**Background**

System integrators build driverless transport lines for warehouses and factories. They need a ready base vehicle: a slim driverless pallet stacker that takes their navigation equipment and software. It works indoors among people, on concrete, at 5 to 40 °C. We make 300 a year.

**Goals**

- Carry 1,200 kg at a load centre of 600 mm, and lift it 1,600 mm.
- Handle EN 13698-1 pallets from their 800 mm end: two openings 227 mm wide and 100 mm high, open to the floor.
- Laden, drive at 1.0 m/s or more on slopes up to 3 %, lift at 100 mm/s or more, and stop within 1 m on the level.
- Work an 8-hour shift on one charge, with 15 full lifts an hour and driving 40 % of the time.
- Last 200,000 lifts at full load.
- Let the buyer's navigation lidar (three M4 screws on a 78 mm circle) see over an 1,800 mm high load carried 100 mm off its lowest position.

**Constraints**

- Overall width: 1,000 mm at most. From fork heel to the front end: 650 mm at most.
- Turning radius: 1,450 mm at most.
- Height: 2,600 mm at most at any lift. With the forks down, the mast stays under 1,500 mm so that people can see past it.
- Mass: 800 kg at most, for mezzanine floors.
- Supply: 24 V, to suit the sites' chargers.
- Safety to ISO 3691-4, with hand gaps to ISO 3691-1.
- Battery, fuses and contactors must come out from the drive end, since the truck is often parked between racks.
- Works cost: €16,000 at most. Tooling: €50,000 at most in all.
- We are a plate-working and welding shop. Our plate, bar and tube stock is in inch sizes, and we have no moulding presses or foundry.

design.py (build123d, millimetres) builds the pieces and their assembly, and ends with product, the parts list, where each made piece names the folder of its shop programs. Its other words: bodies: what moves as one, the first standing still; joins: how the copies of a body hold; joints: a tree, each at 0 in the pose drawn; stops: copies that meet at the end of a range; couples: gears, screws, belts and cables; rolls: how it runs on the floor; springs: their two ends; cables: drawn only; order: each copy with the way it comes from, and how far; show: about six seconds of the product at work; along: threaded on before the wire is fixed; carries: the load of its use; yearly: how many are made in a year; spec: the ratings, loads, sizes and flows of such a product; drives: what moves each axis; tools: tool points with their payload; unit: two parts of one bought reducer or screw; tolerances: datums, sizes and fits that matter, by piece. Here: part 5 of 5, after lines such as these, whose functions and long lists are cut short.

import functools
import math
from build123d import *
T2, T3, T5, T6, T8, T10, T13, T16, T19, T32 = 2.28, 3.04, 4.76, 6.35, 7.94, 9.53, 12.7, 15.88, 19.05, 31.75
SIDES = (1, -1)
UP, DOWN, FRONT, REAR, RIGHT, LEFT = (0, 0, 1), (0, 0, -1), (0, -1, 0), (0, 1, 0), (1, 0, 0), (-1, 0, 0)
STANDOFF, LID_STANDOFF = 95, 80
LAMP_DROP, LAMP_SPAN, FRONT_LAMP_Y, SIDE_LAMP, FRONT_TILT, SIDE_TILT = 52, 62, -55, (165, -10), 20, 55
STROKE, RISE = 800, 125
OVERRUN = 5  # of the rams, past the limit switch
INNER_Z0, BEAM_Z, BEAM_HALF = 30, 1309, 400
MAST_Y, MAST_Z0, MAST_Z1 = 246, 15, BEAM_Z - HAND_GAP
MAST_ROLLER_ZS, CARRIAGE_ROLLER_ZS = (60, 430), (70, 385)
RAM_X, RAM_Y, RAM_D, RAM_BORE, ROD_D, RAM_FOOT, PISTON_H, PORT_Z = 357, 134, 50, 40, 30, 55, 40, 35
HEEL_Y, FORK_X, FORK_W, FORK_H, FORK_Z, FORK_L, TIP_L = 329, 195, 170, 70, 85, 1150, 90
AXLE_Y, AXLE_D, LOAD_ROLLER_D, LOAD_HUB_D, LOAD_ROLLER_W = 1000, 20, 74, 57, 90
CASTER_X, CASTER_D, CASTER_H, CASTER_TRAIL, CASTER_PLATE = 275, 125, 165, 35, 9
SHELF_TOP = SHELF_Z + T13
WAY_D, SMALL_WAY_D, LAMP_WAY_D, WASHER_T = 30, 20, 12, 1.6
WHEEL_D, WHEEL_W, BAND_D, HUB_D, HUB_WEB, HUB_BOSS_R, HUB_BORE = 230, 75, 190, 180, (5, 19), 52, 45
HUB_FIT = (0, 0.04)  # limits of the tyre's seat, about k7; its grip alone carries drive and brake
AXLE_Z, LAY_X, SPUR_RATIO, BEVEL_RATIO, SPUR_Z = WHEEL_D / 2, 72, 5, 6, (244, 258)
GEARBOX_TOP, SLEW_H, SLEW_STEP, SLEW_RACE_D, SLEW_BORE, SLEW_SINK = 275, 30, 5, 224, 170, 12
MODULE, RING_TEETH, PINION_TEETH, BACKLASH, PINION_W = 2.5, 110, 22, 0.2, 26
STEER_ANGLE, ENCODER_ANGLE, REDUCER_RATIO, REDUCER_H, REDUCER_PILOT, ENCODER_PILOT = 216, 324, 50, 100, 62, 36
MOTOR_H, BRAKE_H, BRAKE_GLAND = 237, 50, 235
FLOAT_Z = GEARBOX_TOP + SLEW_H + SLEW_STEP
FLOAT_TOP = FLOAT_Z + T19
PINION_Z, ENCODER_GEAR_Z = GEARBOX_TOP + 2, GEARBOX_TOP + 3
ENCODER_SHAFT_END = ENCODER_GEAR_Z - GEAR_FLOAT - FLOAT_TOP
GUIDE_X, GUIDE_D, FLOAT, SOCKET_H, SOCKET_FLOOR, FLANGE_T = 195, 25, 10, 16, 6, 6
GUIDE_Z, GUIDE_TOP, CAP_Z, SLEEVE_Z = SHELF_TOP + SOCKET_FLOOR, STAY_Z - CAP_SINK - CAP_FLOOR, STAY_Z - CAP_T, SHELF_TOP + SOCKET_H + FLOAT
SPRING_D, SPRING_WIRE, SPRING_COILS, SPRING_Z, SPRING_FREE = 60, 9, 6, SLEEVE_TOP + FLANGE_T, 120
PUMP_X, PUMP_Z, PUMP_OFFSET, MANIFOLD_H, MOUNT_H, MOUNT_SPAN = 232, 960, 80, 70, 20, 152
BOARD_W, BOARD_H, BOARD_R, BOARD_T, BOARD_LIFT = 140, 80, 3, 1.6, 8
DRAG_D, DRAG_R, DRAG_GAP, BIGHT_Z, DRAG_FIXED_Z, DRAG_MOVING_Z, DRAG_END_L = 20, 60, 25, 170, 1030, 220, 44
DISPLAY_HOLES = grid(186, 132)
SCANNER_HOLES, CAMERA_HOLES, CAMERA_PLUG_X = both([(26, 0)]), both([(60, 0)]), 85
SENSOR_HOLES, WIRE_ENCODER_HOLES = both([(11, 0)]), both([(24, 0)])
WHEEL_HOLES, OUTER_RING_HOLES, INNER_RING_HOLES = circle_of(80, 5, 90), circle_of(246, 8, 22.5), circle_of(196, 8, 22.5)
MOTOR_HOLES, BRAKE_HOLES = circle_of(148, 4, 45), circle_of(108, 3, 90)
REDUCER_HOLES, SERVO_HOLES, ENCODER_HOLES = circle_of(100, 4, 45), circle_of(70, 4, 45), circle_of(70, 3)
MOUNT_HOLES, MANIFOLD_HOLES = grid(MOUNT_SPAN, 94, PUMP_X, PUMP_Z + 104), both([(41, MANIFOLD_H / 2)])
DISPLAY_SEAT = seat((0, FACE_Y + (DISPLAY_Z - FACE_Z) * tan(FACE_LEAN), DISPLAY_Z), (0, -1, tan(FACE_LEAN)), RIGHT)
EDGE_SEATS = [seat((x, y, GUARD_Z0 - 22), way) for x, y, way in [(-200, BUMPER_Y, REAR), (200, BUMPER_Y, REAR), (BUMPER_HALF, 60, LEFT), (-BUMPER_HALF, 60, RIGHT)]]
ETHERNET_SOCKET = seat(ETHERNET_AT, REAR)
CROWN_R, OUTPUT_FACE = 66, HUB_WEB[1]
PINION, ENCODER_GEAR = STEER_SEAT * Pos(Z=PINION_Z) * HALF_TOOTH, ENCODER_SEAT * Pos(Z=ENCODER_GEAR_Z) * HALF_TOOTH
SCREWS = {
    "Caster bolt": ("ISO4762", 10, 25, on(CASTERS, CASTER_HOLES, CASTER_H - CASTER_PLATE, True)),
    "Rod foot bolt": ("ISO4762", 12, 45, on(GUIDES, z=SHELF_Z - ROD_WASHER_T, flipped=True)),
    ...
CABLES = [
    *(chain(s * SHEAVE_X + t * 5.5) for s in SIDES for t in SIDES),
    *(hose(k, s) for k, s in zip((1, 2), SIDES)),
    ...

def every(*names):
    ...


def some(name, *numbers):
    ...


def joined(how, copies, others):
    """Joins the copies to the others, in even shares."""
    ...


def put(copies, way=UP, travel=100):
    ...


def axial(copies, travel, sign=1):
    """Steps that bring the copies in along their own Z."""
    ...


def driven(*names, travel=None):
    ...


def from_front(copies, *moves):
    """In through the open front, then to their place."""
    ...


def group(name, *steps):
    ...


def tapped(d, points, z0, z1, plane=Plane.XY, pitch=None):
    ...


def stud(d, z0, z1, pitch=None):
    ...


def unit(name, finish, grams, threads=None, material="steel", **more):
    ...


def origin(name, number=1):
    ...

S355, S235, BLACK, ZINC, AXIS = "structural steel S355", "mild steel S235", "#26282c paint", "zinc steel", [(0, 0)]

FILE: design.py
MADE = {
    (S355, BLACK): ["Bulkhead", "Rail spacer", "Outer rail", "Leg cheek", "Leg web", "Leg nose", "Heel tube", "Side tube", "Caster shelf", "Pin lug", "Bumper lug", "Ledge", "Top plate",
                    "Inner rail", "Mast tie", "Cross beam", "Sheave lug", "Roller stub", "Carriage plate", "Roller plate", "Carriage rib", "Heel block", "Anchor beam", "Sensor shelf",
                    "Drag arm", "Fork", "Fork bar", "Fork tip", "Float plate", "Guide sleeve"],
    (S235, BLACK): ["Base guard", "Scanner roof", "Scanner tray", "Side panel", "Service panel", "Fork nose", "Fork conduit", "Battery tray", "Battery stop", "Battery strap", "Pump plate", "Pendant holder", "Camera hood",
                    "Bumper plate", "Bumper rail", "Post foot", "Post", "Post back", "Post cap", "Console back", "Head floor", "Head band", "Head lid", "Lamp bracket"],
    (S355, ZINC): ["Chain bracket", "Guide stay"],
    (S235, ZINC): ["Caster shim", "Control rack", "Switch panel", "Drag bracket", "Drag guide"],
    (S355, "steel"): ["Load hub"],
    ("alloy steel 42CrMo4", "blackened steel"): ["Load axle", "Sheave pin", "Steering pinion"],
    ("free-cutting steel 11SMnPb30", ZINC): ["Axle spacer", "Sheave spacer", "Rod socket", "Spring seat", "Spring cap", "Cover pin"],
    ("ductile iron", "cast iron"): ["Drive hub"],
    ("TPU", "#d9731a plastic"): ["Load tyre"],  # polyurethane, 95 Shore A
    ("spring steel", "#2456a6 paint"): ["Float spring"],
    ("aluminium 6061-T6", "aluminium"): ["Heat plate", "Lidar plate"],
    ("acetal (POM)", "white plastic"): ["Thrust pad", "Encoder gear", "Slide strip"],
    ("steel C45", "#d6cf62 paint"): ["Sheave"],
    ("ABS", "#e6ebf0 plastic"): ["Front cover", "Cover block"],
    ("ABS", "#2a2a30 plastic"): ["Deck", "Console", "Console block"],
    ("FR4", "green"): ["Output board"],
}
GEARBOX = "upright spur and bevel drive gearbox 30:1, sealed, with breather"
TRACTION_MOTOR, BRAKE = "AC traction motor 24 V 1.5 kW 3000 rpm with two-channel safety encoder", "spring-applied brake 24 V 30 W, frame 10, sprung for 5 Nm"
SLEWING = "four-point slewing bearing 170 x 280, module 2.5, 110 teeth, sealed, with centring diameters"
REDUCER_NAME, SERVO_NAME, ENCODER_NAME = "planetary reducer 50:1, frame 80", "servo motor 24 V 400 W 3000 rpm with encoder", "multi-turn absolute safety encoder 58 mm with keyed shaft, CANopen Safety, 24 V"
CYLINDER, POWER_UNIT = "single-acting hydraulic cylinder 40/30 x 805, 16 MPa", "hydraulic power unit 24 V 2.2 kW, 9 l/min, 5 l, relief at 14 MPa, with proportional lowering valve"
CASTER, ROLLER = "swivel caster 125 x 44, polyurethane, 450 kg", "sealed mast roller bearing 35 x 88.4 x 30"
TYRE = "press-on tyre 230 x 75 x 180, cast polyurethane 93 Shore A on a steel band bored to IT7, 1100 kg"
LAMP, DISPLAY, CHARGING = "red LED projector lamp 24 V 6 W", "7 inch touch display 24 V 6 W", "charging contact plate 100 A"
BARREL_22, BARREL_12 = stud(22, 0, -14, 1), stud(12, 0, -13, 1)
BOUGHT = {
    "Lamp gland": {"bought": "GLAND M12"},
    "Cover magnet": {"bought": "MAGNET 10x3"},
    "Clinch nut": {"bought": "CLINCH M6"},
    **dict.fromkeys(["Load bearing outer", "Load bearing inner"], {"bought": "BEARING 6204"}),  # sealed, C3
    **dict.fromkeys(["Sheave bearing outer", "Sheave bearing inner"], {"bought": "BEARING 6205"}),  # sealed, C3
    **dict.fromkeys(["Anchor nut", "Anchor lock nut"], {"bought": "ISO4032 M12"}),
    "Port nut": {"bought": "ISO4035 M12x1"},
    "Limit switch nut": unit("sensor nut M12 x 1, 4 high", "nickel", 4, tapped(12, AXIS, 0, 4, pitch=1), "brass"),
    "Axle clip": unit("circlip DIN 471 20 x 1.2", "blackened steel", 1.3, material="spring steel", flexible=True),
    "Pin clip": unit("circlip DIN 471 25 x 1.2", "blackened steel", 1.9, material="spring steel", flexible=True),
    "Roller clip": unit("circlip DIN 471 35 x 1.5", "blackened steel", 4, material="spring steel", flexible=True),
    "Sheave clip": unit("circlip DIN 472 52 x 2", "blackened steel", 8, material="spring steel", flexible=True),
    "Pinion key": unit("parallel key DIN 6885 A 6 x 6 x 20", "steel", 5),
    "Encoder key": unit("parallel key DIN 6885 A 3 x 3 x 18", "steel", 1.2),
    "Gear washer": unit("large washer 4.3 x 20 x 1.25", ZINC, 3),
    "Pad shim": unit("shim rings DIN 988 20 x 28, packed to suit, about 1", "steel", 2.4),
    "Levelling washer": unit("rubber washer 4.5 x 12 x 4", "black rubber", 0.5, material="rubber EPDM"),
    "Strap foam": unit("self-adhesive foam strip 40 x 6", "black rubber", 12, material="foam"),
    "Pinion washer": unit("large washer ISO 7093 M8", ZINC, 6),
    "Rod washer": unit("hardened clamping washer DIN 6340 13 x 35 x 5", "blackened steel", 32),
    "Stay washer": unit("hardened clamping washer DIN 6340 6.4 x 17 x 3", "blackened steel", 4.5),
    "Cover washer": unit("large washer ISO 7093 M6", ZINC, 3),
    **{f"{where} grommet": unit(f"rubber grommet for a hole of {hole} in plate {plate:.0f}", "black rubber", hole // 5, material="rubber EPDM")
       for where, hole, plate in (("Mast", WAY_D, T8), ("Deck", WAY_D, T13), ("Shelf", SMALL_WAY_D, T13))},
    "Ring nut": unit("ring nut M22 x 1", "black plastic", 2, tapped(22, AXIS, 0, 4, pitch=1), "PA6"),
    **{name: unit(f"hexagon standoff M6 x {length}, male-female", ZINC, round(0.63 * length), stud(6, 0, -6) + tapped(6, AXIS, length, length - 15))
       for name, length in (("Standoff", STANDOFF), ("Lid standoff", LID_STANDOFF))},
    "Drag guide standoff": unit("hexagon standoff M6 x 25, male-female", ZINC, 15, stud(6, 0, -10) + tapped(6, AXIS, DRAG_GAP, DRAG_GAP - 15)),
    "Drag end": unit("end bracket for drag chain 20 x 20, with tie tongue", "black plastic", 6, material="PA6-GF30"),
    "Board standoff": unit("hexagon standoff M3 x 8, male-female", "brass", 2, stud(3, 0, -5) + tapped(3, AXIS, BOARD_LIFT, 1), "brass"),
    "Rubber mount": unit("rubber mount 30 x 20, M8 male-female", "black rubber", 35, stud(8, 0, -8) + tapped(8, AXIS, MOUNT_H, MOUNT_H - 10)),
    "Drive tyre": unit(TYRE, "#d9731a plastic", 1180, material="TPU"),
    "Tyre band": unit(TYRE, "steel", 1710),
    "Caster plate": unit(CASTER, ZINC, 850),
    "Caster fork": unit(CASTER, ZINC, 1100),
    "Caster wheel": unit(CASTER, "#d9731a plastic", 1700),
    "Mast roller": unit(ROLLER, "steel", 950),
    "Roller inner": unit(ROLLER, "steel", 190),
    "Cylinder barrel": unit(CYLINDER, BLACK, 6100, tapped(10, AXIS, 0, 22) + tapped(13.2, [(0, PORT_Z)], RAM_D / 2 - 2.5, 8, Plane.YZ, 1.337)),
    "Piston rod": unit(CYLINDER, "chrome", 6040, tapped(12, AXIS, BEAM_Z - SHELF_TOP - RAM_FOOT, BEAM_Z - SHELF_TOP - RAM_FOOT - 30)),
    "Burst valve": unit("hose burst valve G1/4", ZINC, 60, stud(13.2, 0, -11, 1.337)),
    "Chain anchor": unit("anchor bolt M12 for leaf chain BL444", "blackened steel", 150, stud(12, -5, -92)),
    "Height encoder": unit("draw-wire safety encoder 2 m, CANopen Safety, 24 V", "aluminium", 600, tapped(5, WIRE_ENCODER_HOLES, 0, -12, Plane.XZ), "aluminium"),
    "Wire eye": unit("draw-wire end fitting M5", "steel", 6, stud(5, 0, -10)),
    "Limit switch": unit("inductive switch M12 x 1, range 4 mm, 24 V", "nickel", 25, stud(12, 0, 45, 1), "brass"),
    "Photo sensor": unit("photoelectric sensor 24 V", "#2456a6 plastic", 20, material="ABS"),
    "Junction box": unit("sensor junction box, three M8 ports and an M12 trunk", "#2a2a30 plastic", 70, material="PA6"),
    "Guide rod": unit("hardened, chromed shaft 25 f7 x 409, both ends tapped M12", "chrome", 1515, tapped(12, AXIS, 0, 30) + tapped(12, AXIS, GUIDE_TOP - GUIDE_Z, GUIDE_TOP - GUIDE_Z - 30)),
    "Guide bush": unit("self-lubricating bronze bush 25 x 32 x 30 with graphite plugs", "bronze", 75, material="phosphor bronze"),
    "Slewing inner ring": unit(SLEWING, "blackened steel", 3900, tapped(8, INNER_RING_HOLES, SLEW_H + SLEW_STEP, SLEW_H + SLEW_STEP - 22)),
    "Slewing outer ring": unit(SLEWING, "blackened steel", 4400),
    "Gearbox case": unit(GEARBOX, "#4a4f55 paint", 14000, tapped(8, OUTER_RING_HOLES, GEARBOX_TOP, GEARBOX_TOP - 15) + tapped(6, MOTOR_HOLES, GEARBOX_TOP, GEARBOX_TOP - 12), "cast iron"),
    "Gearbox input": unit(GEARBOX, "steel", 80),
    "Gearbox layshaft": unit(GEARBOX, "steel", 1400),
    "Gearbox output": unit(GEARBOX, "steel", 2300, tapped(10, WHEEL_HOLES, OUTPUT_FACE, 31.8)),
    "Traction stator": unit(TRACTION_MOTOR, "aluminium", 11000, tapped(6, BRAKE_HOLES, MOTOR_H, MOTOR_H - 14), "aluminium"),
    "Traction rotor": unit(TRACTION_MOTOR, "steel", 5000),
    "Brake body": unit(BRAKE, ZINC, 3000),
    "Brake disc": unit(BRAKE, "steel", 200),
    "Reducer case": unit(REDUCER_NAME, "aluminium", 1700, tapped(5, SERVO_HOLES, REDUCER_H, REDUCER_H - 12), "aluminium"),
    "Reducer input": unit(REDUCER_NAME, "steel", 150),
    "Reducer output": unit(REDUCER_NAME, "steel", 750, tapped(8, AXIS, PINION_Z - FLOAT_TOP + 0.5, PINION_Z - FLOAT_TOP + 20.5)),
    "Servo stator": unit(SERVO_NAME, "black paint", 1050, material="aluminium"),
    "Servo rotor": unit(SERVO_NAME, "steel", 400),
    "Encoder body": unit(ENCODER_NAME, "aluminium", 300, material="aluminium"),
    "Encoder shaft": unit(ENCODER_NAME, "steel", 80, tapped(4, AXIS, ENCODER_SHAFT_END, ENCODER_SHAFT_END + 10)),
    "Traction controller": unit("AC traction controller 24 V 200 A, CAN, with precharge and two-channel safe torque off", "#3a3d42 plastic", 1700, material="aluminium"),
    "Steering controller": unit("servo drive 24 V 20 A, 60 A peak, CAN, with precharge and two-channel safe torque off", "#3a3d42 plastic", 700, material="aluminium"),
    "Contactor": unit("sealed DC contactor 24 V 300 A, 500 A for a minute, with mirror contact", "black plastic", 450, material="PBT-GF30"),
    "Fuse holder": unit("fuse holder with ANL fuse 200 A", "black plastic", 150, material="PBT-GF30"),
    "Steering fuse": unit("fuse holder with bolt-down fuse 40 A", "black plastic", 40, material="PBT-GF30"),
    "Control fuse": unit("fuse holder with bolt-down fuse 15 A", "black plastic", 40, material="PBT-GF30"),
    "Isolator": unit("lockable battery isolator switch 400 A", "#c0281e plastic", 400, material="PBT-GF30"),
    "Fan": unit("fan 80 mm 24 V 3 W", "black plastic", 90, material="PBT-GF30"),
    "Battery": unit("LiFePO4 traction battery 24 V 230 Ah with protection, thermistors, 300 A fuse, 350 A plug and a switched, fused charging port", "#31507a paint", 62000),
    "Manifold": unit(POWER_UNIT, "aluminium", 4000, tapped(10, MANIFOLD_HOLES, -PUMP_OFFSET, 18 - PUMP_OFFSET, Plane.XZ), "aluminium"),
    "Pump motor": unit(POWER_UNIT, "black paint", 9500),
    "Oil tank": unit(POWER_UNIT, "#e8e2c8 plastic", 6000, material="HDPE"),
    "DIN rail": unit("top-hat rail 35 x 7.5 x 216", ZINC, 70),
    "Safety controller": unit("modular safety controller 24 V 12 W, PL e, with motion monitor, relay outputs, CANopen Safety and Ethernet", "#e8c31c plastic", 750, material="PC"),
    "Converter": unit("isolated DC converter 24 V to 24 V 240 W", "aluminium", 800, material="PC"),
    "Radio": unit("Wi-Fi client 24 V 5 W", "#3a3d42 plastic", 250, material="PC"),
    "Computer": unit("fanless vehicle computer 24 V 25 W with CAN and Ethernet", "aluminium", 1300, tapped(12, AXIS, 0, -8, Plane(ETHERNET_SOCKET), 1), "aluminium"),
    "Ethernet plug": unit("straight Ethernet plug M12, X-coded", "#2e8b4a plastic", 20, stud(12, 0, -7, 1), "brass"),
    "Beeper": unit("beeper 24 V 1 W", "black plastic", 40, material="ABS"),
    "Charging plate": unit(CHARGING, "black plastic", 200, material="PA6"),
    **dict.fromkeys(["Plus contact", "Minus contact"], unit(CHARGING, "copper", 70, material="copper")),
    "Pendant": unit("hand pendant with enabling switch and stop button", "#2a2a30 plastic", 350, material="ABS"),
    "Scanner": unit("safety laser scanner 270 degrees, PL d, 24 V 6 W", "#1c1d20 plastic", 700, tapped(5, SCANNER_HOLES, 0, -12), "aluminium"),
    "Camera": unit("depth camera 24 V 4 W", "#101114 plastic", 250, tapped(4, CAMERA_HOLES, 0, 10), "aluminium"),
    "Safety edge": unit("safety edge 25 x 35 on an aluminium foot", "black rubber", 1200, [t for at in EDGE_SEATS for t in tapped(5, AXIS, -T3, -T3 - 10, Plane(at))], "rubber EPDM"),
    "Stop button": unit("emergency stop button 22 mm, two NC contacts", "#e0401e plastic", 45, BARREL_22, "PA6"),
    "Deck plug": unit("blanking plug 22 mm", "black plastic", 6, BARREL_22, "PA6"),
    "Antenna": unit("Wi-Fi antenna, M12 foot", "black plastic", 50, BARREL_12, "ABS"),
    "Display": unit(DISPLAY, "#454c5a plastic", 600, tapped(3, DISPLAY_HOLES, 0, 5), "ABS"),
    "Screen": unit(DISPLAY, "#d4ecff plastic", 60, material="glass"),
    "Push button": unit("push button 22 mm 24 V", "#8a8d92 plastic", 30, BARREL_22),
    "Service socket": unit("Ethernet service socket 22 mm", "nickel", 30, BARREL_22),
    "Key switch": unit("key switch 22 mm 24 V with keys", "nickel", 55, BARREL_22),
    "Port": unit("M12 panel socket", "black plastic", 15, BARREL_12, "brass"),
    "Dome lamp": unit("LED signal lamp 24 V 2 W, 22 mm foot", "white plastic", 70, BARREL_22, "PC"),
    "Lamp body": unit(LAMP, "black paint", 220, [t for s in SIDES for t in tapped(5, AXIS, s * LAMP_SPAN / 2, s * (LAMP_SPAN / 2 - 11), Plane.YZ)], "aluminium"),
    "Lamp lens": unit(LAMP, "#ff2038 plastic", 15, material="PC"),
    "Lidar": unit("navigation lidar 360 degrees 24 V 7 W", "#3a3d42 paint", 300, material="aluminium"),
}
BRIGHT = ("Hood screw", "Cover screw", "Side screw")
BOUGHT |= {name: {"bought": f"{kind} {'M' * (kind != 'TAPPING')}{d}x{length}", "finish": ZINC if name in BRIGHT or kind == "ISO4762" else "blackened steel"} for name, (kind, d, length, _) in SCREWS.items()}

MAST_STUBS, CARRIAGE_STUBS = (1, 2, 3, 4), (5, 6, 7, 8)
stub_set = lambda numbers: [copy for name in ("Roller stub", "Pad shim", "Thrust pad", "Roller inner", "Roller clip") for copy in some(name, *numbers)]
anchor_set = lambda *numbers: [copy for name in ("Chain anchor", "Anchor nut", "Anchor lock nut") for copy in some(name, *numbers)]
HANDS = ((1, "right"), (2, "left"))
BODIES = {
    "chassis": every("Bulkhead"),
    "float": every("Float plate", "Guide sleeve", "Guide bush", "Spring seat", "Slewing inner ring", "Inner ring screw", "Reducer case", "Reducer screw", "Servo stator", "Servo screw", "Encoder body", "Encoder screw"),
    "steering head": every("Gearbox case", "Slewing outer ring", "Outer ring screw", "Traction stator", "Motor screw", "Brake body", "Brake screw"),
    "drive wheel": every("Gearbox output", "Drive hub", "Tyre band", "Drive tyre", "Wheel bolt"),
    "layshaft": every("Gearbox layshaft"),
    "traction rotor": every("Traction rotor", "Gearbox input", "Brake disc"),
    "pinion": every("Reducer output", "Pinion key", "Steering pinion", "Pinion washer", "Pinion screw"),
    "steering rotor": every("Servo rotor", "Reducer input"),
    "encoder gear": every("Encoder shaft", "Encoder key", "Encoder gear", "Gear washer", "Gear screw"),
    "inner mast": every("Inner rail", "Mast tie", "Cross beam", "Sheave lug", "Sheave bearing inner", "Sheave spacer", "Sheave pin", "Pin clip", "Piston rod", "Rod screw",
                        "Drag guide", "Drag guide standoff", "Drag guide screw") + stub_set(MAST_STUBS),
    "carriage": every("Carriage plate", "Roller plate", "Carriage rib", "Heel block", "Anchor beam", "Sensor shelf", "Fork", "Fork bar", "Fork conduit", "Fork tip", "Fork nose", "Photo sensor", "Sensor screw",
                      "Junction box", "Junction screw", "Wire eye", "Drag arm") + some("Drag end", 2) + some("Drag end screw", 3, 4) + some("Shelf grommet", 2) + stub_set(CARRIAGE_STUBS) + anchor_set(3, 4),
    **{f"{hand} sheave": [f"Sheave-{k}", f"Sheave clip-{k}", *some("Sheave bearing outer", 2 * k - 1, 2 * k)] for k, hand in HANDS},
    **{f"{hand} load roller": [f"Load hub-{k}", f"Load tyre-{k}", *some("Load bearing outer", 2 * k - 1, 2 * k)] for k, hand in HANDS},
    **{f"{hand} caster": [f"Caster fork-{k}"] for k, hand in HANDS},
    **{f"{hand} caster wheel": [f"Caster wheel-{k}"] for k, hand in HANDS},
    **{f"mast roller {k}": [f"Mast roller-{k}"] for k in MAST_STUBS + CARRIAGE_STUBS},
}


def hinge(name, on_body, at, axis, moves=None, **more):
    return {"name": name, "type": "hinge", "on": on_body, "moves": moves or name, "at": at, "axis": axis, **more}


TRAVEL = [-RISE, STROKE + OVERRUN - RISE]
JOINTS = [
    {"name": "float", "type": "slide", "on": "chassis", "moves": "float", "at": (0, 0, FLOAT_Z), "axis": UP, "range": [-FLOAT, FLOAT], "holds_by": "load"},
    hinge("steering", "float", (0, 0, GEARBOX_TOP + 12), UP, "steering head", range=[-90, 90]),
    hinge("traction", "steering head", (0, 0, AXLE_Z), RIGHT, "drive wheel"),
    hinge("layshaft", "steering head", (LAY_X, 0, SPUR_Z[0]), UP),
    hinge("traction rotor", "steering head", (0, 0, GEARBOX_TOP), UP),
    hinge("pinion", "float", origin("Reducer case"), UP),
    hinge("steering rotor", "float", origin("Servo stator"), UP),
    hinge("encoder gear", "float", origin("Encoder body"), UP),
    {"name": "mast", "type": "slide", "on": "chassis", "moves": "inner mast", "at": (0, MAST_Y, RISE + MAST_ROLLER_ZS[1]), "axis": UP, "range": TRAVEL},
    {"name": "carriage", "type": "slide", "on": "inner mast", "moves": "carriage", "at": (0, MAST_Y, 2 * RISE + CARRIAGE_ROLLER_ZS[1]), "axis": UP, "range": TRAVEL},
    *(hinge(f"{hand} sheave", "inner mast", origin("Sheave", k), RIGHT) for k, hand in HANDS),
    *(hinge(f"{hand} load roller", "chassis", origin("Load hub", k), RIGHT) for k, hand in HANDS),
    *(hinge(f"{hand} caster", "chassis", (origin("Caster plate", k)[0], 0, CASTER_H - 15), UP) for k, hand in HANDS),
    *(hinge(f"{hand} caster wheel", f"{hand} caster", origin("Caster wheel", k), RIGHT) for k, hand in HANDS),
    *(hinge(f"mast roller {k}", "inner mast" if k in MAST_STUBS else "carriage", origin("Mast roller", k), RIGHT) for k in MAST_STUBS + CARRIAGE_STUBS),
]

PANELS = every("Side panel", "Service panel")
leg_fill = lambda k: [*some("Leg web", 2 * k - 1, 2 * k), f"Leg nose-{k}", f"Heel tube-{k}"]

# Welds are MAG fillet and corner welds.
# Heel and side tubes take fillets of 6 on the cheeks; the leg webs' seams are grooved 6 deep for 100 from the heel
JOINS = [
    *joined("weld", every("Rail spacer", "Leg cheek", "Heel tube", "Side tube", "Caster shelf", "Base guard", "Ledge", "Top plate") + some("Leg web", 1, 3) + PANELS, every("Bulkhead")),
    *joined("weld", every("Outer rail"), every("Rail spacer")),
    *([copy, cheek, "weld"] for k in (1, 2) for cheek in some("Leg cheek", 2 * k - 1, 2 * k) for copy in [*leg_fill(k), f"Caster shelf-{k}"]),
    *joined("weld", every("Side tube"), some("Leg cheek", 1, 4)),
    *(join for name in ("Heel tube", "Side tube", "Pin lug") for join in joined("weld", every(name), every("Caster shelf"))),
    *joined("weld", every("Side tube", "Caster shelf", "Bumper lug", "Scanner roof", "Scanner tray") + PANELS, every("Base guard")),
    *(join for name in ("Ledge", "Top plate") for join in joined("weld", every(name), PANELS)),
    *(join for name in ("Mast tie", "Cross beam") for join in joined("weld", every(name), every("Inner rail"))),
    *joined("weld", every("Sheave lug"), every("Cross beam")),
    *([f"Roller stub-{k}", f"{'Inner rail' if k in MAST_STUBS else 'Roller plate'}-{2 - k % 2}", "weld"] for k in MAST_STUBS + CARRIAGE_STUBS),
    *(join for name in ("Roller plate", "Carriage rib", "Heel block", "Anchor beam", "Sensor shelf", "Drag arm", "Fork", "Fork bar") for join in joined("weld", every(name), every("Carriage plate"))),
    *(join for name in ("Roller plate", "Carriage rib") for tie in ("Heel block", "Anchor beam") for join in joined("weld", every(name), every(tie))),
    *joined("weld", every("Sensor shelf"), every("Carriage rib")),
    *(join for name in ("Fork bar", "Fork conduit") for join in joined("weld", every(name), every("Fork"))),
    *joined("weld", every("Guide sleeve"), every("Float plate")),
    *(join for name in ("Fork", "Fork nose") for join in joined("weld", every(name), every("Fork tip"))),
    *(join for name in ("Post foot", "Post back", "Post cap") for join in joined("weld", every(name), every("Post"))),
    *joined("weld", every("Head band"), every("Head floor")),
    *joined("weld", every("Bumper rail"), every("Bumper plate")),
    *joined("overmould", every("Load tyre"), every("Load hub")),
    *joined("press", every("Tyre band"), every("Drive hub")),
    *joined("press", every("Cover pin"), every("Pin lug")),
    *joined("press", every("Thrust pad"), every("Roller stub")),
    *joined("press", every("Roller inner"), every("Roller stub")),
    *joined("press", every("Load bearing outer"), every("Load hub")),
    *joined("press", every("Sheave bearing outer"), every("Sheave")),
    *joined("press", every("Guide bush", "Spring seat"), 3 * every("Guide sleeve")),
    *joined("press", every("Clinch nut"), 2 * every("Battery tray") + 4 * every("Post") + 3 * every("Battery tray")),
    *joined("press", every("Plus contact", "Minus contact"), every("Charging plate")),  # they come fixed in their plate
    # the circlips are set in their grooves with pliers
    *joined("snap", every("Roller clip"), every("Roller stub")),
    *joined("snap", every("Axle clip"), every("Load axle")),
    *joined("snap", every("Pin clip"), every("Sheave pin")),
    *joined("snap", every("Sheave clip"), every("Sheave")),
    *joined("snap", every("Safety controller", "Converter", "Radio"), every("DIN rail")),
    *joined("glue", every("Cover block"), every("Front cover")),
    *joined("glue", every("Cover magnet"), every("Cover block")),
    *joined("magnet", every("Cover magnet"), every("Pin lug")),
    *joined("glue", every("Strap foam"), every("Battery strap")),
    *joined("glue", every("Console block"), every("Console")),
    *joined("rests", every("Battery"), every("Slide strip")),  # the strap presses it down through the foam, between the tray's lip and the stop
    *joined("rests", every("Pendant"), every("Pendant holder")),
]


def pair(first, second, number, way, travel):
    """The two parts of a bought unit go in together."""
    return put([f"{first}-{number}", f"{second}-{number}"], way, travel)


def out_of(number):
    return RIGHT if number % 2 else LEFT


def roller_steps(numbers):
    return [*(pair("Mast roller", "Roller inner", k, out_of(k), 40) for k in numbers), *axial(some("Roller clip", *numbers), 10),
            *axial(some("Pad shim", *numbers), 10), *axial(some("Thrust pad", *numbers), 15)]


def anchor_steps(k, reach):
    """The nut comes in level from so far behind, and then up the bolt."""
    return [group(f"anchor {k}", [f"Chain anchor-{k}"], put([f"Anchor lock nut-{k}"], DOWN, 90)), put([f"@anchor {k}"], UP, 80), {"put": [f"Anchor nut-{k}"], "path": [(0, 0, -55), (0, reach, 0)]}]


ORDER = [
    # the chassis weldment
    {"put": every("Bulkhead")},
    *(step for k, hand in HANDS for step in [group(f"{hand} rail", [f"Outer rail-{k}"], put([f"Rail spacer-{k}"], FRONT)), put([f"@{hand} rail"], REAR)]),
    *(step for k in (1, 2) for step in [group(f"leg {k}", [f"Leg cheek-{2 * k}"], put(leg_fill(k), RIGHT), put([f"Leg cheek-{2 * k - 1}"], RIGHT)), put([f"@leg {k}"], DOWN, 200)]),
    put(every("Side tube"), FRONT),
    put(every("Caster shelf"), FRONT), put(every("Pin lug")), put(every("Base guard"), FRONT, 400), put(every("Bumper lug"), DOWN, 40),
    *(put([f"Scanner roof-{k}", f"Scanner tray-{k}"], (s, -1, 0), 60) for k, s in zip((1, 2), SIDES)),
    put(every("Side panel"), RIGHT), put(every("Service panel"), LEFT), put(every("Ledge"), FRONT, 250), put(every("Top plate"), FRONT, 400),
    put(every("Cover pin"), FRONT, 30), *axial(every("Mast grommet", "Deck grommet") + some("Shelf grommet", 1), 20),
    # load rollers, casters and what lies low
    *(step for k in (1, 2) for step in [
        group(f"load roller {k}", [f"Load hub-{k}"], put([f"Load tyre-{k}"], RIGHT),
              pair("Load bearing outer", "Load bearing inner", 2 * k - 1, out_of(k), 30), pair("Load bearing outer", "Load bearing inner", 2 * k, out_of(k + 1), 30),
              put([f"Axle spacer-{2 * k - 1}"], out_of(k), 20), put([f"Axle spacer-{2 * k}"], out_of(k + 1), 20)),
        put([f"@load roller {k}"]), put([f"Load axle-{k}"], out_of(k), 160)]),
    *axial(every("Axle clip"), 10),
    put(every("Caster shim"), DOWN, 200), *(put([f"Caster plate-{k}", f"Caster fork-{k}", f"Caster wheel-{k}"], DOWN, 200) for k in (1, 2)), *driven("Caster bolt", travel=200),
    put(every("Height encoder"), REAR, 40), *driven("Height encoder screw"), put(every("Camera"), FRONT, 40), *driven("Camera screw"),
    put(every("Fan"), RIGHT, 60), *driven("Fan screw"), put(every("Isolator"), RIGHT, 60), *driven("Isolator screw", travel=50),
    *(pair("Cylinder barrel", "Piston rod", k, UP, 1150) for k in (1, 2)), *driven("Cylinder screw", travel=200),
    *(from_front([f"Burst valve-{k}"], (-20 * s, 0, 0), (0, 0, 110)) for k, s in zip((1, 2), SIDES)),
    # carriage and inner mast
    group("carriage", every("Carriage plate"), put(every("Roller plate"), FRONT), put(every("Carriage rib"), FRONT), put(every("Heel block"), FRONT, 120),
          put(every("Anchor beam"), FRONT, 120), put(every("Sensor shelf"), FRONT, 120), put(every("Drag arm"), FRONT, 120),
          group("right fork", ["Fork-1"], put(["Fork conduit-1"], DOWN), put(some("Fork bar", 1, 2), DOWN)), group("left fork", ["Fork-2"], put(["Fork conduit-2"], DOWN), put(some("Fork bar", 3, 4), DOWN)),
          put(["@right fork"], REAR), put(["@left fork"], REAR), put(every("Fork tip"), REAR), put(every("Fork nose"), DOWN), *axial(some("Roller stub", *CARRIAGE_STUBS), 30),
          *axial(some("Shelf grommet", 2), 25), *roller_steps(CARRIAGE_STUBS), *axial(every("Photo sensor", "Junction box"), 40), *driven("Sensor screw", "Junction screw"),
          *axial(every("Wire eye"), 20), *anchor_steps(3, -120), *anchor_steps(4, -120)),
    group("mast", every("Cross beam"), put(every("Sheave lug"), DOWN), put(every("Inner rail"), DOWN), put(every("Mast tie"), FRONT), *axial(some("Roller stub", *MAST_STUBS), 30),
          *roller_steps(MAST_STUBS), put(some("Drag guide", 1), REAR, 40), *axial(every("Drag guide standoff"), 15), put(some("Drag guide", 2), REAR, 40), *driven("Drag guide screw"),
          *(step for k in (1, 2) for step in [
              group(f"sheave {k}", [f"Sheave-{k}"], *(pair("Sheave bearing outer", "Sheave bearing inner", n, out_of(k), 50) for n in (2 * k - 1, 2 * k)),
                    put([f"Sheave clip-{k}"], out_of(k), 15), put([f"Sheave spacer-{2 * k - 1}"], out_of(k), 20), put([f"Sheave spacer-{2 * k}"], out_of(k + 1), 20)),
              put([f"@sheave {k}"], DOWN, 120), put([f"Sheave pin-{k}"], out_of(k + 1), 90), put([f"Pin clip-{k}"], out_of(k), 10)]),
          put(["@carriage"], DOWN, 800)),
    put(["@mast"], UP, 1200), *driven("Rod screw"),
    put(every("Chain bracket"), REAR, 150), *driven("Chain bracket screw"), *anchor_steps(1, 30), *anchor_steps(2, 30),
    put(every("Drag bracket"), REAR, 60), *driven("Drag bracket screw"), put(some("Drag end", 1), RIGHT, 30), put(some("Drag end screw", 1, 2), RIGHT, 15),
    *({"put": copies, "path": [(-60, 0, 0), (0, 0, 80), (0, 250, 0)]} for copies in (some("Drag end", 2), some("Drag end screw", 3, 4))),  # through the carriage plate's window
    group("limit switch", every("Limit switch"), put(some("Limit switch nut", 1), REAR, 20)), put(["@limit switch"], FRONT, 25), put(some("Limit switch nut", 2), REAR, 10),
    group("power stage", every("Heat plate"), put(every("Traction controller", "Steering controller"), FRONT, 40), *driven("Controller screw")),
    put(["@power stage"], FRONT, 400), *driven("Heat plate screw"),
    # the drive unit; the rods are set to its sleeves before their bolts are drawn tight
    group("steering drive", every("Float plate"), put(every("Guide sleeve"), UP, 130), *axial(every("Guide bush"), 40), put(every("Spring seat"), UP, 15),
          put(every("Reducer case", "Reducer input", "Reducer output"), UP, 70), *driven("Reducer screw"),
          put(every("Pinion key"), tuple(Plane(PINION).x_dir), 15), put(every("Steering pinion"), DOWN, 40), put(every("Pinion washer"), DOWN, 15), *driven("Pinion screw"),
          put(every("Servo stator", "Servo rotor"), UP, 50), *driven("Servo screw"), put(every("Encoder body", "Encoder shaft"), UP, 70), *driven("Encoder screw"),
          put(every("Encoder key"), tuple(Plane(ENCODER_GEAR).x_dir), 10), put(every("Encoder gear"), DOWN, 40), put(every("Gear washer"), DOWN, 15), *driven("Gear screw")),
    group("drive wheel", every("Drive hub"), put(every("Tyre band", "Drive tyre"), RIGHT)),
    group("drive", every("Gearbox case", "Gearbox input", "Gearbox layshaft", "Gearbox output"), put(["@drive wheel"], LEFT, 200), *driven("Wheel bolt"),
          put(every("Slewing outer ring", "Slewing inner ring"), UP, 50), *driven("Outer ring screw"), put(["@steering drive"], UP, 80), *driven("Inner ring screw"),
          put(every("Traction stator", "Traction rotor"), UP, 300), *driven("Motor screw"), put(every("Brake body", "Brake disc"), UP, 40), *driven("Brake screw"),
          put(every("Guide rod"), UP, 340), put(every("Rod socket"), DOWN, 15)),
    from_front(["@drive"], (0, 0, 340)), put(every("Rod washer"), DOWN, 170), *driven("Rod foot bolt", travel=170),
    put(every("Float spring"), UP, 130), put(every("Spring cap"), UP, 100), *driven("Spring cap bolt", travel=60),  # the bolts draw the springs down by 21
    put(every("Guide stay"), FRONT, 300), *driven("Stay bolt"), put(every("Stay washer"), UP, 10), *driven("Stay screw"),
    # power and controls
    group("switchgear", every("Switch panel"), put(every("Contactor", "Fuse holder", "Steering fuse", "Control fuse"), FRONT, 40), *driven("Switchgear screw")),
    from_front(["@switchgear"], (0, 0, 8)), *driven("Side screw"),
    group("tray", every("Battery tray"), *axial(some("Clinch nut", 1, 2, 7, 8, 9), 10), put(every("Slide strip"), UP, 10), *driven("Slide screw")),
    from_front(["@tray"], (0, 0, 10)), from_front(every("Tray bolt"), (0, 0, 50)),
    put(every("Battery"), FRONT, 320), put(every("Battery stop"), FRONT, 60), *driven("Stop screw"),
    group("strap", every("Battery strap"), put(every("Strap foam"), FRONT, 50)), from_front(["@strap"], (0, 0, 40)), from_front(every("Strap screw"), (0, 0, 50)),
    *axial(every("Rubber mount"), 15),
    group("power unit", every("Manifold", "Pump motor", "Oil tank"), put(every("Pump plate"), REAR, 20), *driven("Manifold screw")),
    put(["@power unit"], FRONT, 350), *driven("Mount screw", travel=350),
    group("rack", every("Control rack"), put(every("DIN rail", "Computer", "Beeper"), FRONT, 30), *driven("DIN rail screw", "Rack unit screw"),
          put(every("Safety controller", "Converter", "Radio"), FRONT, 30), *axial(every("Board standoff"), 10), put(every("Output board"), FRONT, 30), *driven("Board screw")),
    put(["@rack"], FRONT, 320), *driven("Rack screw"), put(every("Ethernet plug"), UP, 50),
    put(every("Charging plate", "Plus contact", "Minus contact"), LEFT, 40), *driven("Charger screw"), put(every("Pendant holder"), LEFT, 30), *driven("Holder screw"), put(every("Pendant"), UP, 150),
    # scanners and bumper
    *(put([f"Scanner-{k}"], (s, -1, 0), 130) for k, s in zip((1, 2), SIDES)), *driven("Scanner screw"), put(every("Camera hood"), FRONT, 50), *driven("Hood screw"),
    group("bumper", every("Bumper plate"), put(every("Bumper rail"), FRONT, 400), put(every("Safety edge"), FRONT, 420), *driven("Edge screw")),
    put(["@bumper"], DOWN, 100), *driven("Bumper bolt"),
    # post, deck, console and head
    group("post", every("Post"), put(some("Clinch nut", 3, 4, 5, 6), REAR, 100), put(every("Post back"), REAR, 30), put(every("Post foot"), DOWN, 30), put(every("Post cap"), UP, 30)),
    put(["@post"]), *driven("Post bolt"), put(every("Standoff"), UP, 15),
    group("deck", every("Deck"), *axial(every("Stop button", "Deck plug", "Antenna"), 45), *axial(some("Ring nut", 7, 8, 11), 35), *axial(some("Port nut", 5), 20)),
    put(["@deck"], UP, 950), *axial(some("Cover washer", 3, 4, 5, 6), 10), *driven("Deck screw"), put(every("Console back"), FRONT, 30), *driven("Console back screw"),
    group("console", every("Console"), put(every("Console block"), REAR, 50), put(every("Display", "Screen"), tuple(Plane(DISPLAY_SEAT).z_dir), 50), *driven("Display screw"),
          *axial(every("Push button", "Service socket", "Key switch"), 45), *axial(some("Ring nut", 1, 2, 3, 4, 5, 6), 33), *axial(every("Port"), 20), *axial(some("Port nut", 1, 2, 3, 4), 10)),
    put(["@console"], FRONT, 100), *driven("Console screw"),
    group("head", every("Head floor"), put(every("Head band"), UP, 30), put(every("Lamp gland"), UP, 15), *axial(every("Dome lamp"), 30), *axial(some("Ring nut", 9, 10), 25),
          put(every("Lamp bracket"), DOWN, 30), *driven("Lamp bracket screw"), put(every("Lamp body", "Lamp lens"), DOWN, 70), *driven("Lamp pivot screw")),
    put(["@head"], UP, 120), *driven("Head screw"), put(every("Lid standoff"), UP, 110), put(every("Head lid"), UP, 30), *driven("Lid screw"),
    put(every("Levelling washer"), UP, 10), put(every("Lidar plate"), UP, 30), *driven("Levelling screw"), put(every("Lidar"), UP, 30), *driven("Lidar screw"),
    group("cover", every("Front cover"), put(every("Cover block"), REAR, 150), put(every("Cover magnet"), REAR, 150)),
    put(["@cover"], FRONT, 200), *axial(some("Cover washer", 1, 2), 10), *driven("Cover screw"),
]

product = {
    "name": "Slim pallet stacker AGV, 1.2 t",
    "yearly": 300,
    "pieces": {name: {"folder": name.lower().replace(" ", "_"), "material": material, "finish": finish} for (material, finish), names in MADE.items() for name in names} | BOUGHT,
    "bodies": BODIES,
    "joins": JOINS,
    "tolerances": {
        "Drive hub": {"features": [{"at": (HUB_D / 2, 0, 0), "size": HUB_FIT, "ra": 1.6}]},
        # the bearings' outer rings turn under the load, so their seats lie 0.02 under size, about N7
        "Load hub": {"features": [{"at": (0, 0, s * (LOAD_ROLLER_W / 2 - 7)), "size": "JS7", "ra": 1.6} for s in SIDES]},
        "Sheave": {"features": [{"at": (0, 0, 0), "size": "JS7", "ra": 1.6}]},
    },
    "joints": JOINTS,
    "stops": [
        {"joint": "float", "at": -FLOAT, "between": ["Guide sleeve-1", "Rod socket-1"]},
        {"joint": "float", "at": FLOAT, "between": ["Spring seat-1", "Spring cap-1"]},
        *({"joint": "mast", "at": end, "between": ["Piston rod-1", "Cylinder barrel-1"]} for end in TRAVEL),
    ],
    "couples": [
        {"follows": "pinion", "drive": "steering", "ratio": -RING_TEETH / PINION_TEETH, "between": ["Steering pinion-1", "Slewing outer ring-1"]},
        {"follows": "encoder gear", "drive": "steering", "ratio": -RING_TEETH / PINION_TEETH, "between": ["Encoder gear-1", "Slewing outer ring-1"]},
        {"follows": "steering rotor", "drive": "pinion", "ratio": REDUCER_RATIO, "between": ["Reducer input-1", "Reducer output-1"], "unit": True},
        {"follows": "layshaft", "drive": "traction", "ratio": BEVEL_RATIO, "between": ["Gearbox layshaft-1", "Gearbox output-1"], "unit": True},
        {"follows": "traction rotor", "drive": "layshaft", "ratio": -SPUR_RATIO, "between": ["Gearbox input-1", "Gearbox layshaft-1"], "unit": True},
        {"follows": "carriage", "drive": "mast", "ratio": 1, "cable": True},  # by the two leaf chains
    ],
    "springs": [{"copy": f"Float spring-{k}", "from": ["float", (s * GUIDE_X, 0, SPRING_Z)], "to": ["chassis", (s * GUIDE_X, 0, CAP_Z)]} for k, s in zip((1, 2), SIDES)],
    "rolls": {"along": FRONT, "wheels": [["traction", "Drive tyre-1"], *([f"{hand} {joint}", f"{tyre}-{k}"] for k, hand in HANDS for joint, tyre in (("load roller", "Load tyre"), ("caster wheel", "Caster wheel")))]},
    "drives": [
        {"joint": "traction", "by": ["Traction stator-1", "Traction rotor-1"], "rated": 135, "peak": 330, "speed": 500, "brake": True},  # held to 1.0 m/s
        {"joint": "steering", "by": ["Servo stator-1", "Servo rotor-1"], "rated": 200, "peak": 400, "speed": 60},
        {"joint": "mast", "by": ["Cylinder barrel-1", "Piston rod-1"], "rated": 32000, "peak": 35000, "speed": 60, "brake": True},
    ],
    "tools": [{"on": "Fork-1", "at": (0, HEEL_Y + 600, FORK_Z + 2 * RISE), "payload_kg": 1200}],
    "carries": [{"on": every("Fork"), "newtons": 11800}],
    "cables": CABLES,
    "order": ORDER,
    "show": [
        {"move": {"mast": -RISE}, "seconds": 0.5},
        {"move": {"roll": -600}, "seconds": 1},
        {"light": True, "seconds": 0.2},
        {"move": {"mast": STROKE - RISE}, "seconds": 1.5},
        {"move": {"mast": 0}, "seconds": 1},
        {"move": {"steering": 90}, "seconds": 0.6},
        {"move": {"steering": 0}, "seconds": 0.6},
        {"move": {"roll": 0}, "seconds": 1},
    ],
    "spec": {"grams": 700000, "volts": 24, "run_hours": 8},
}
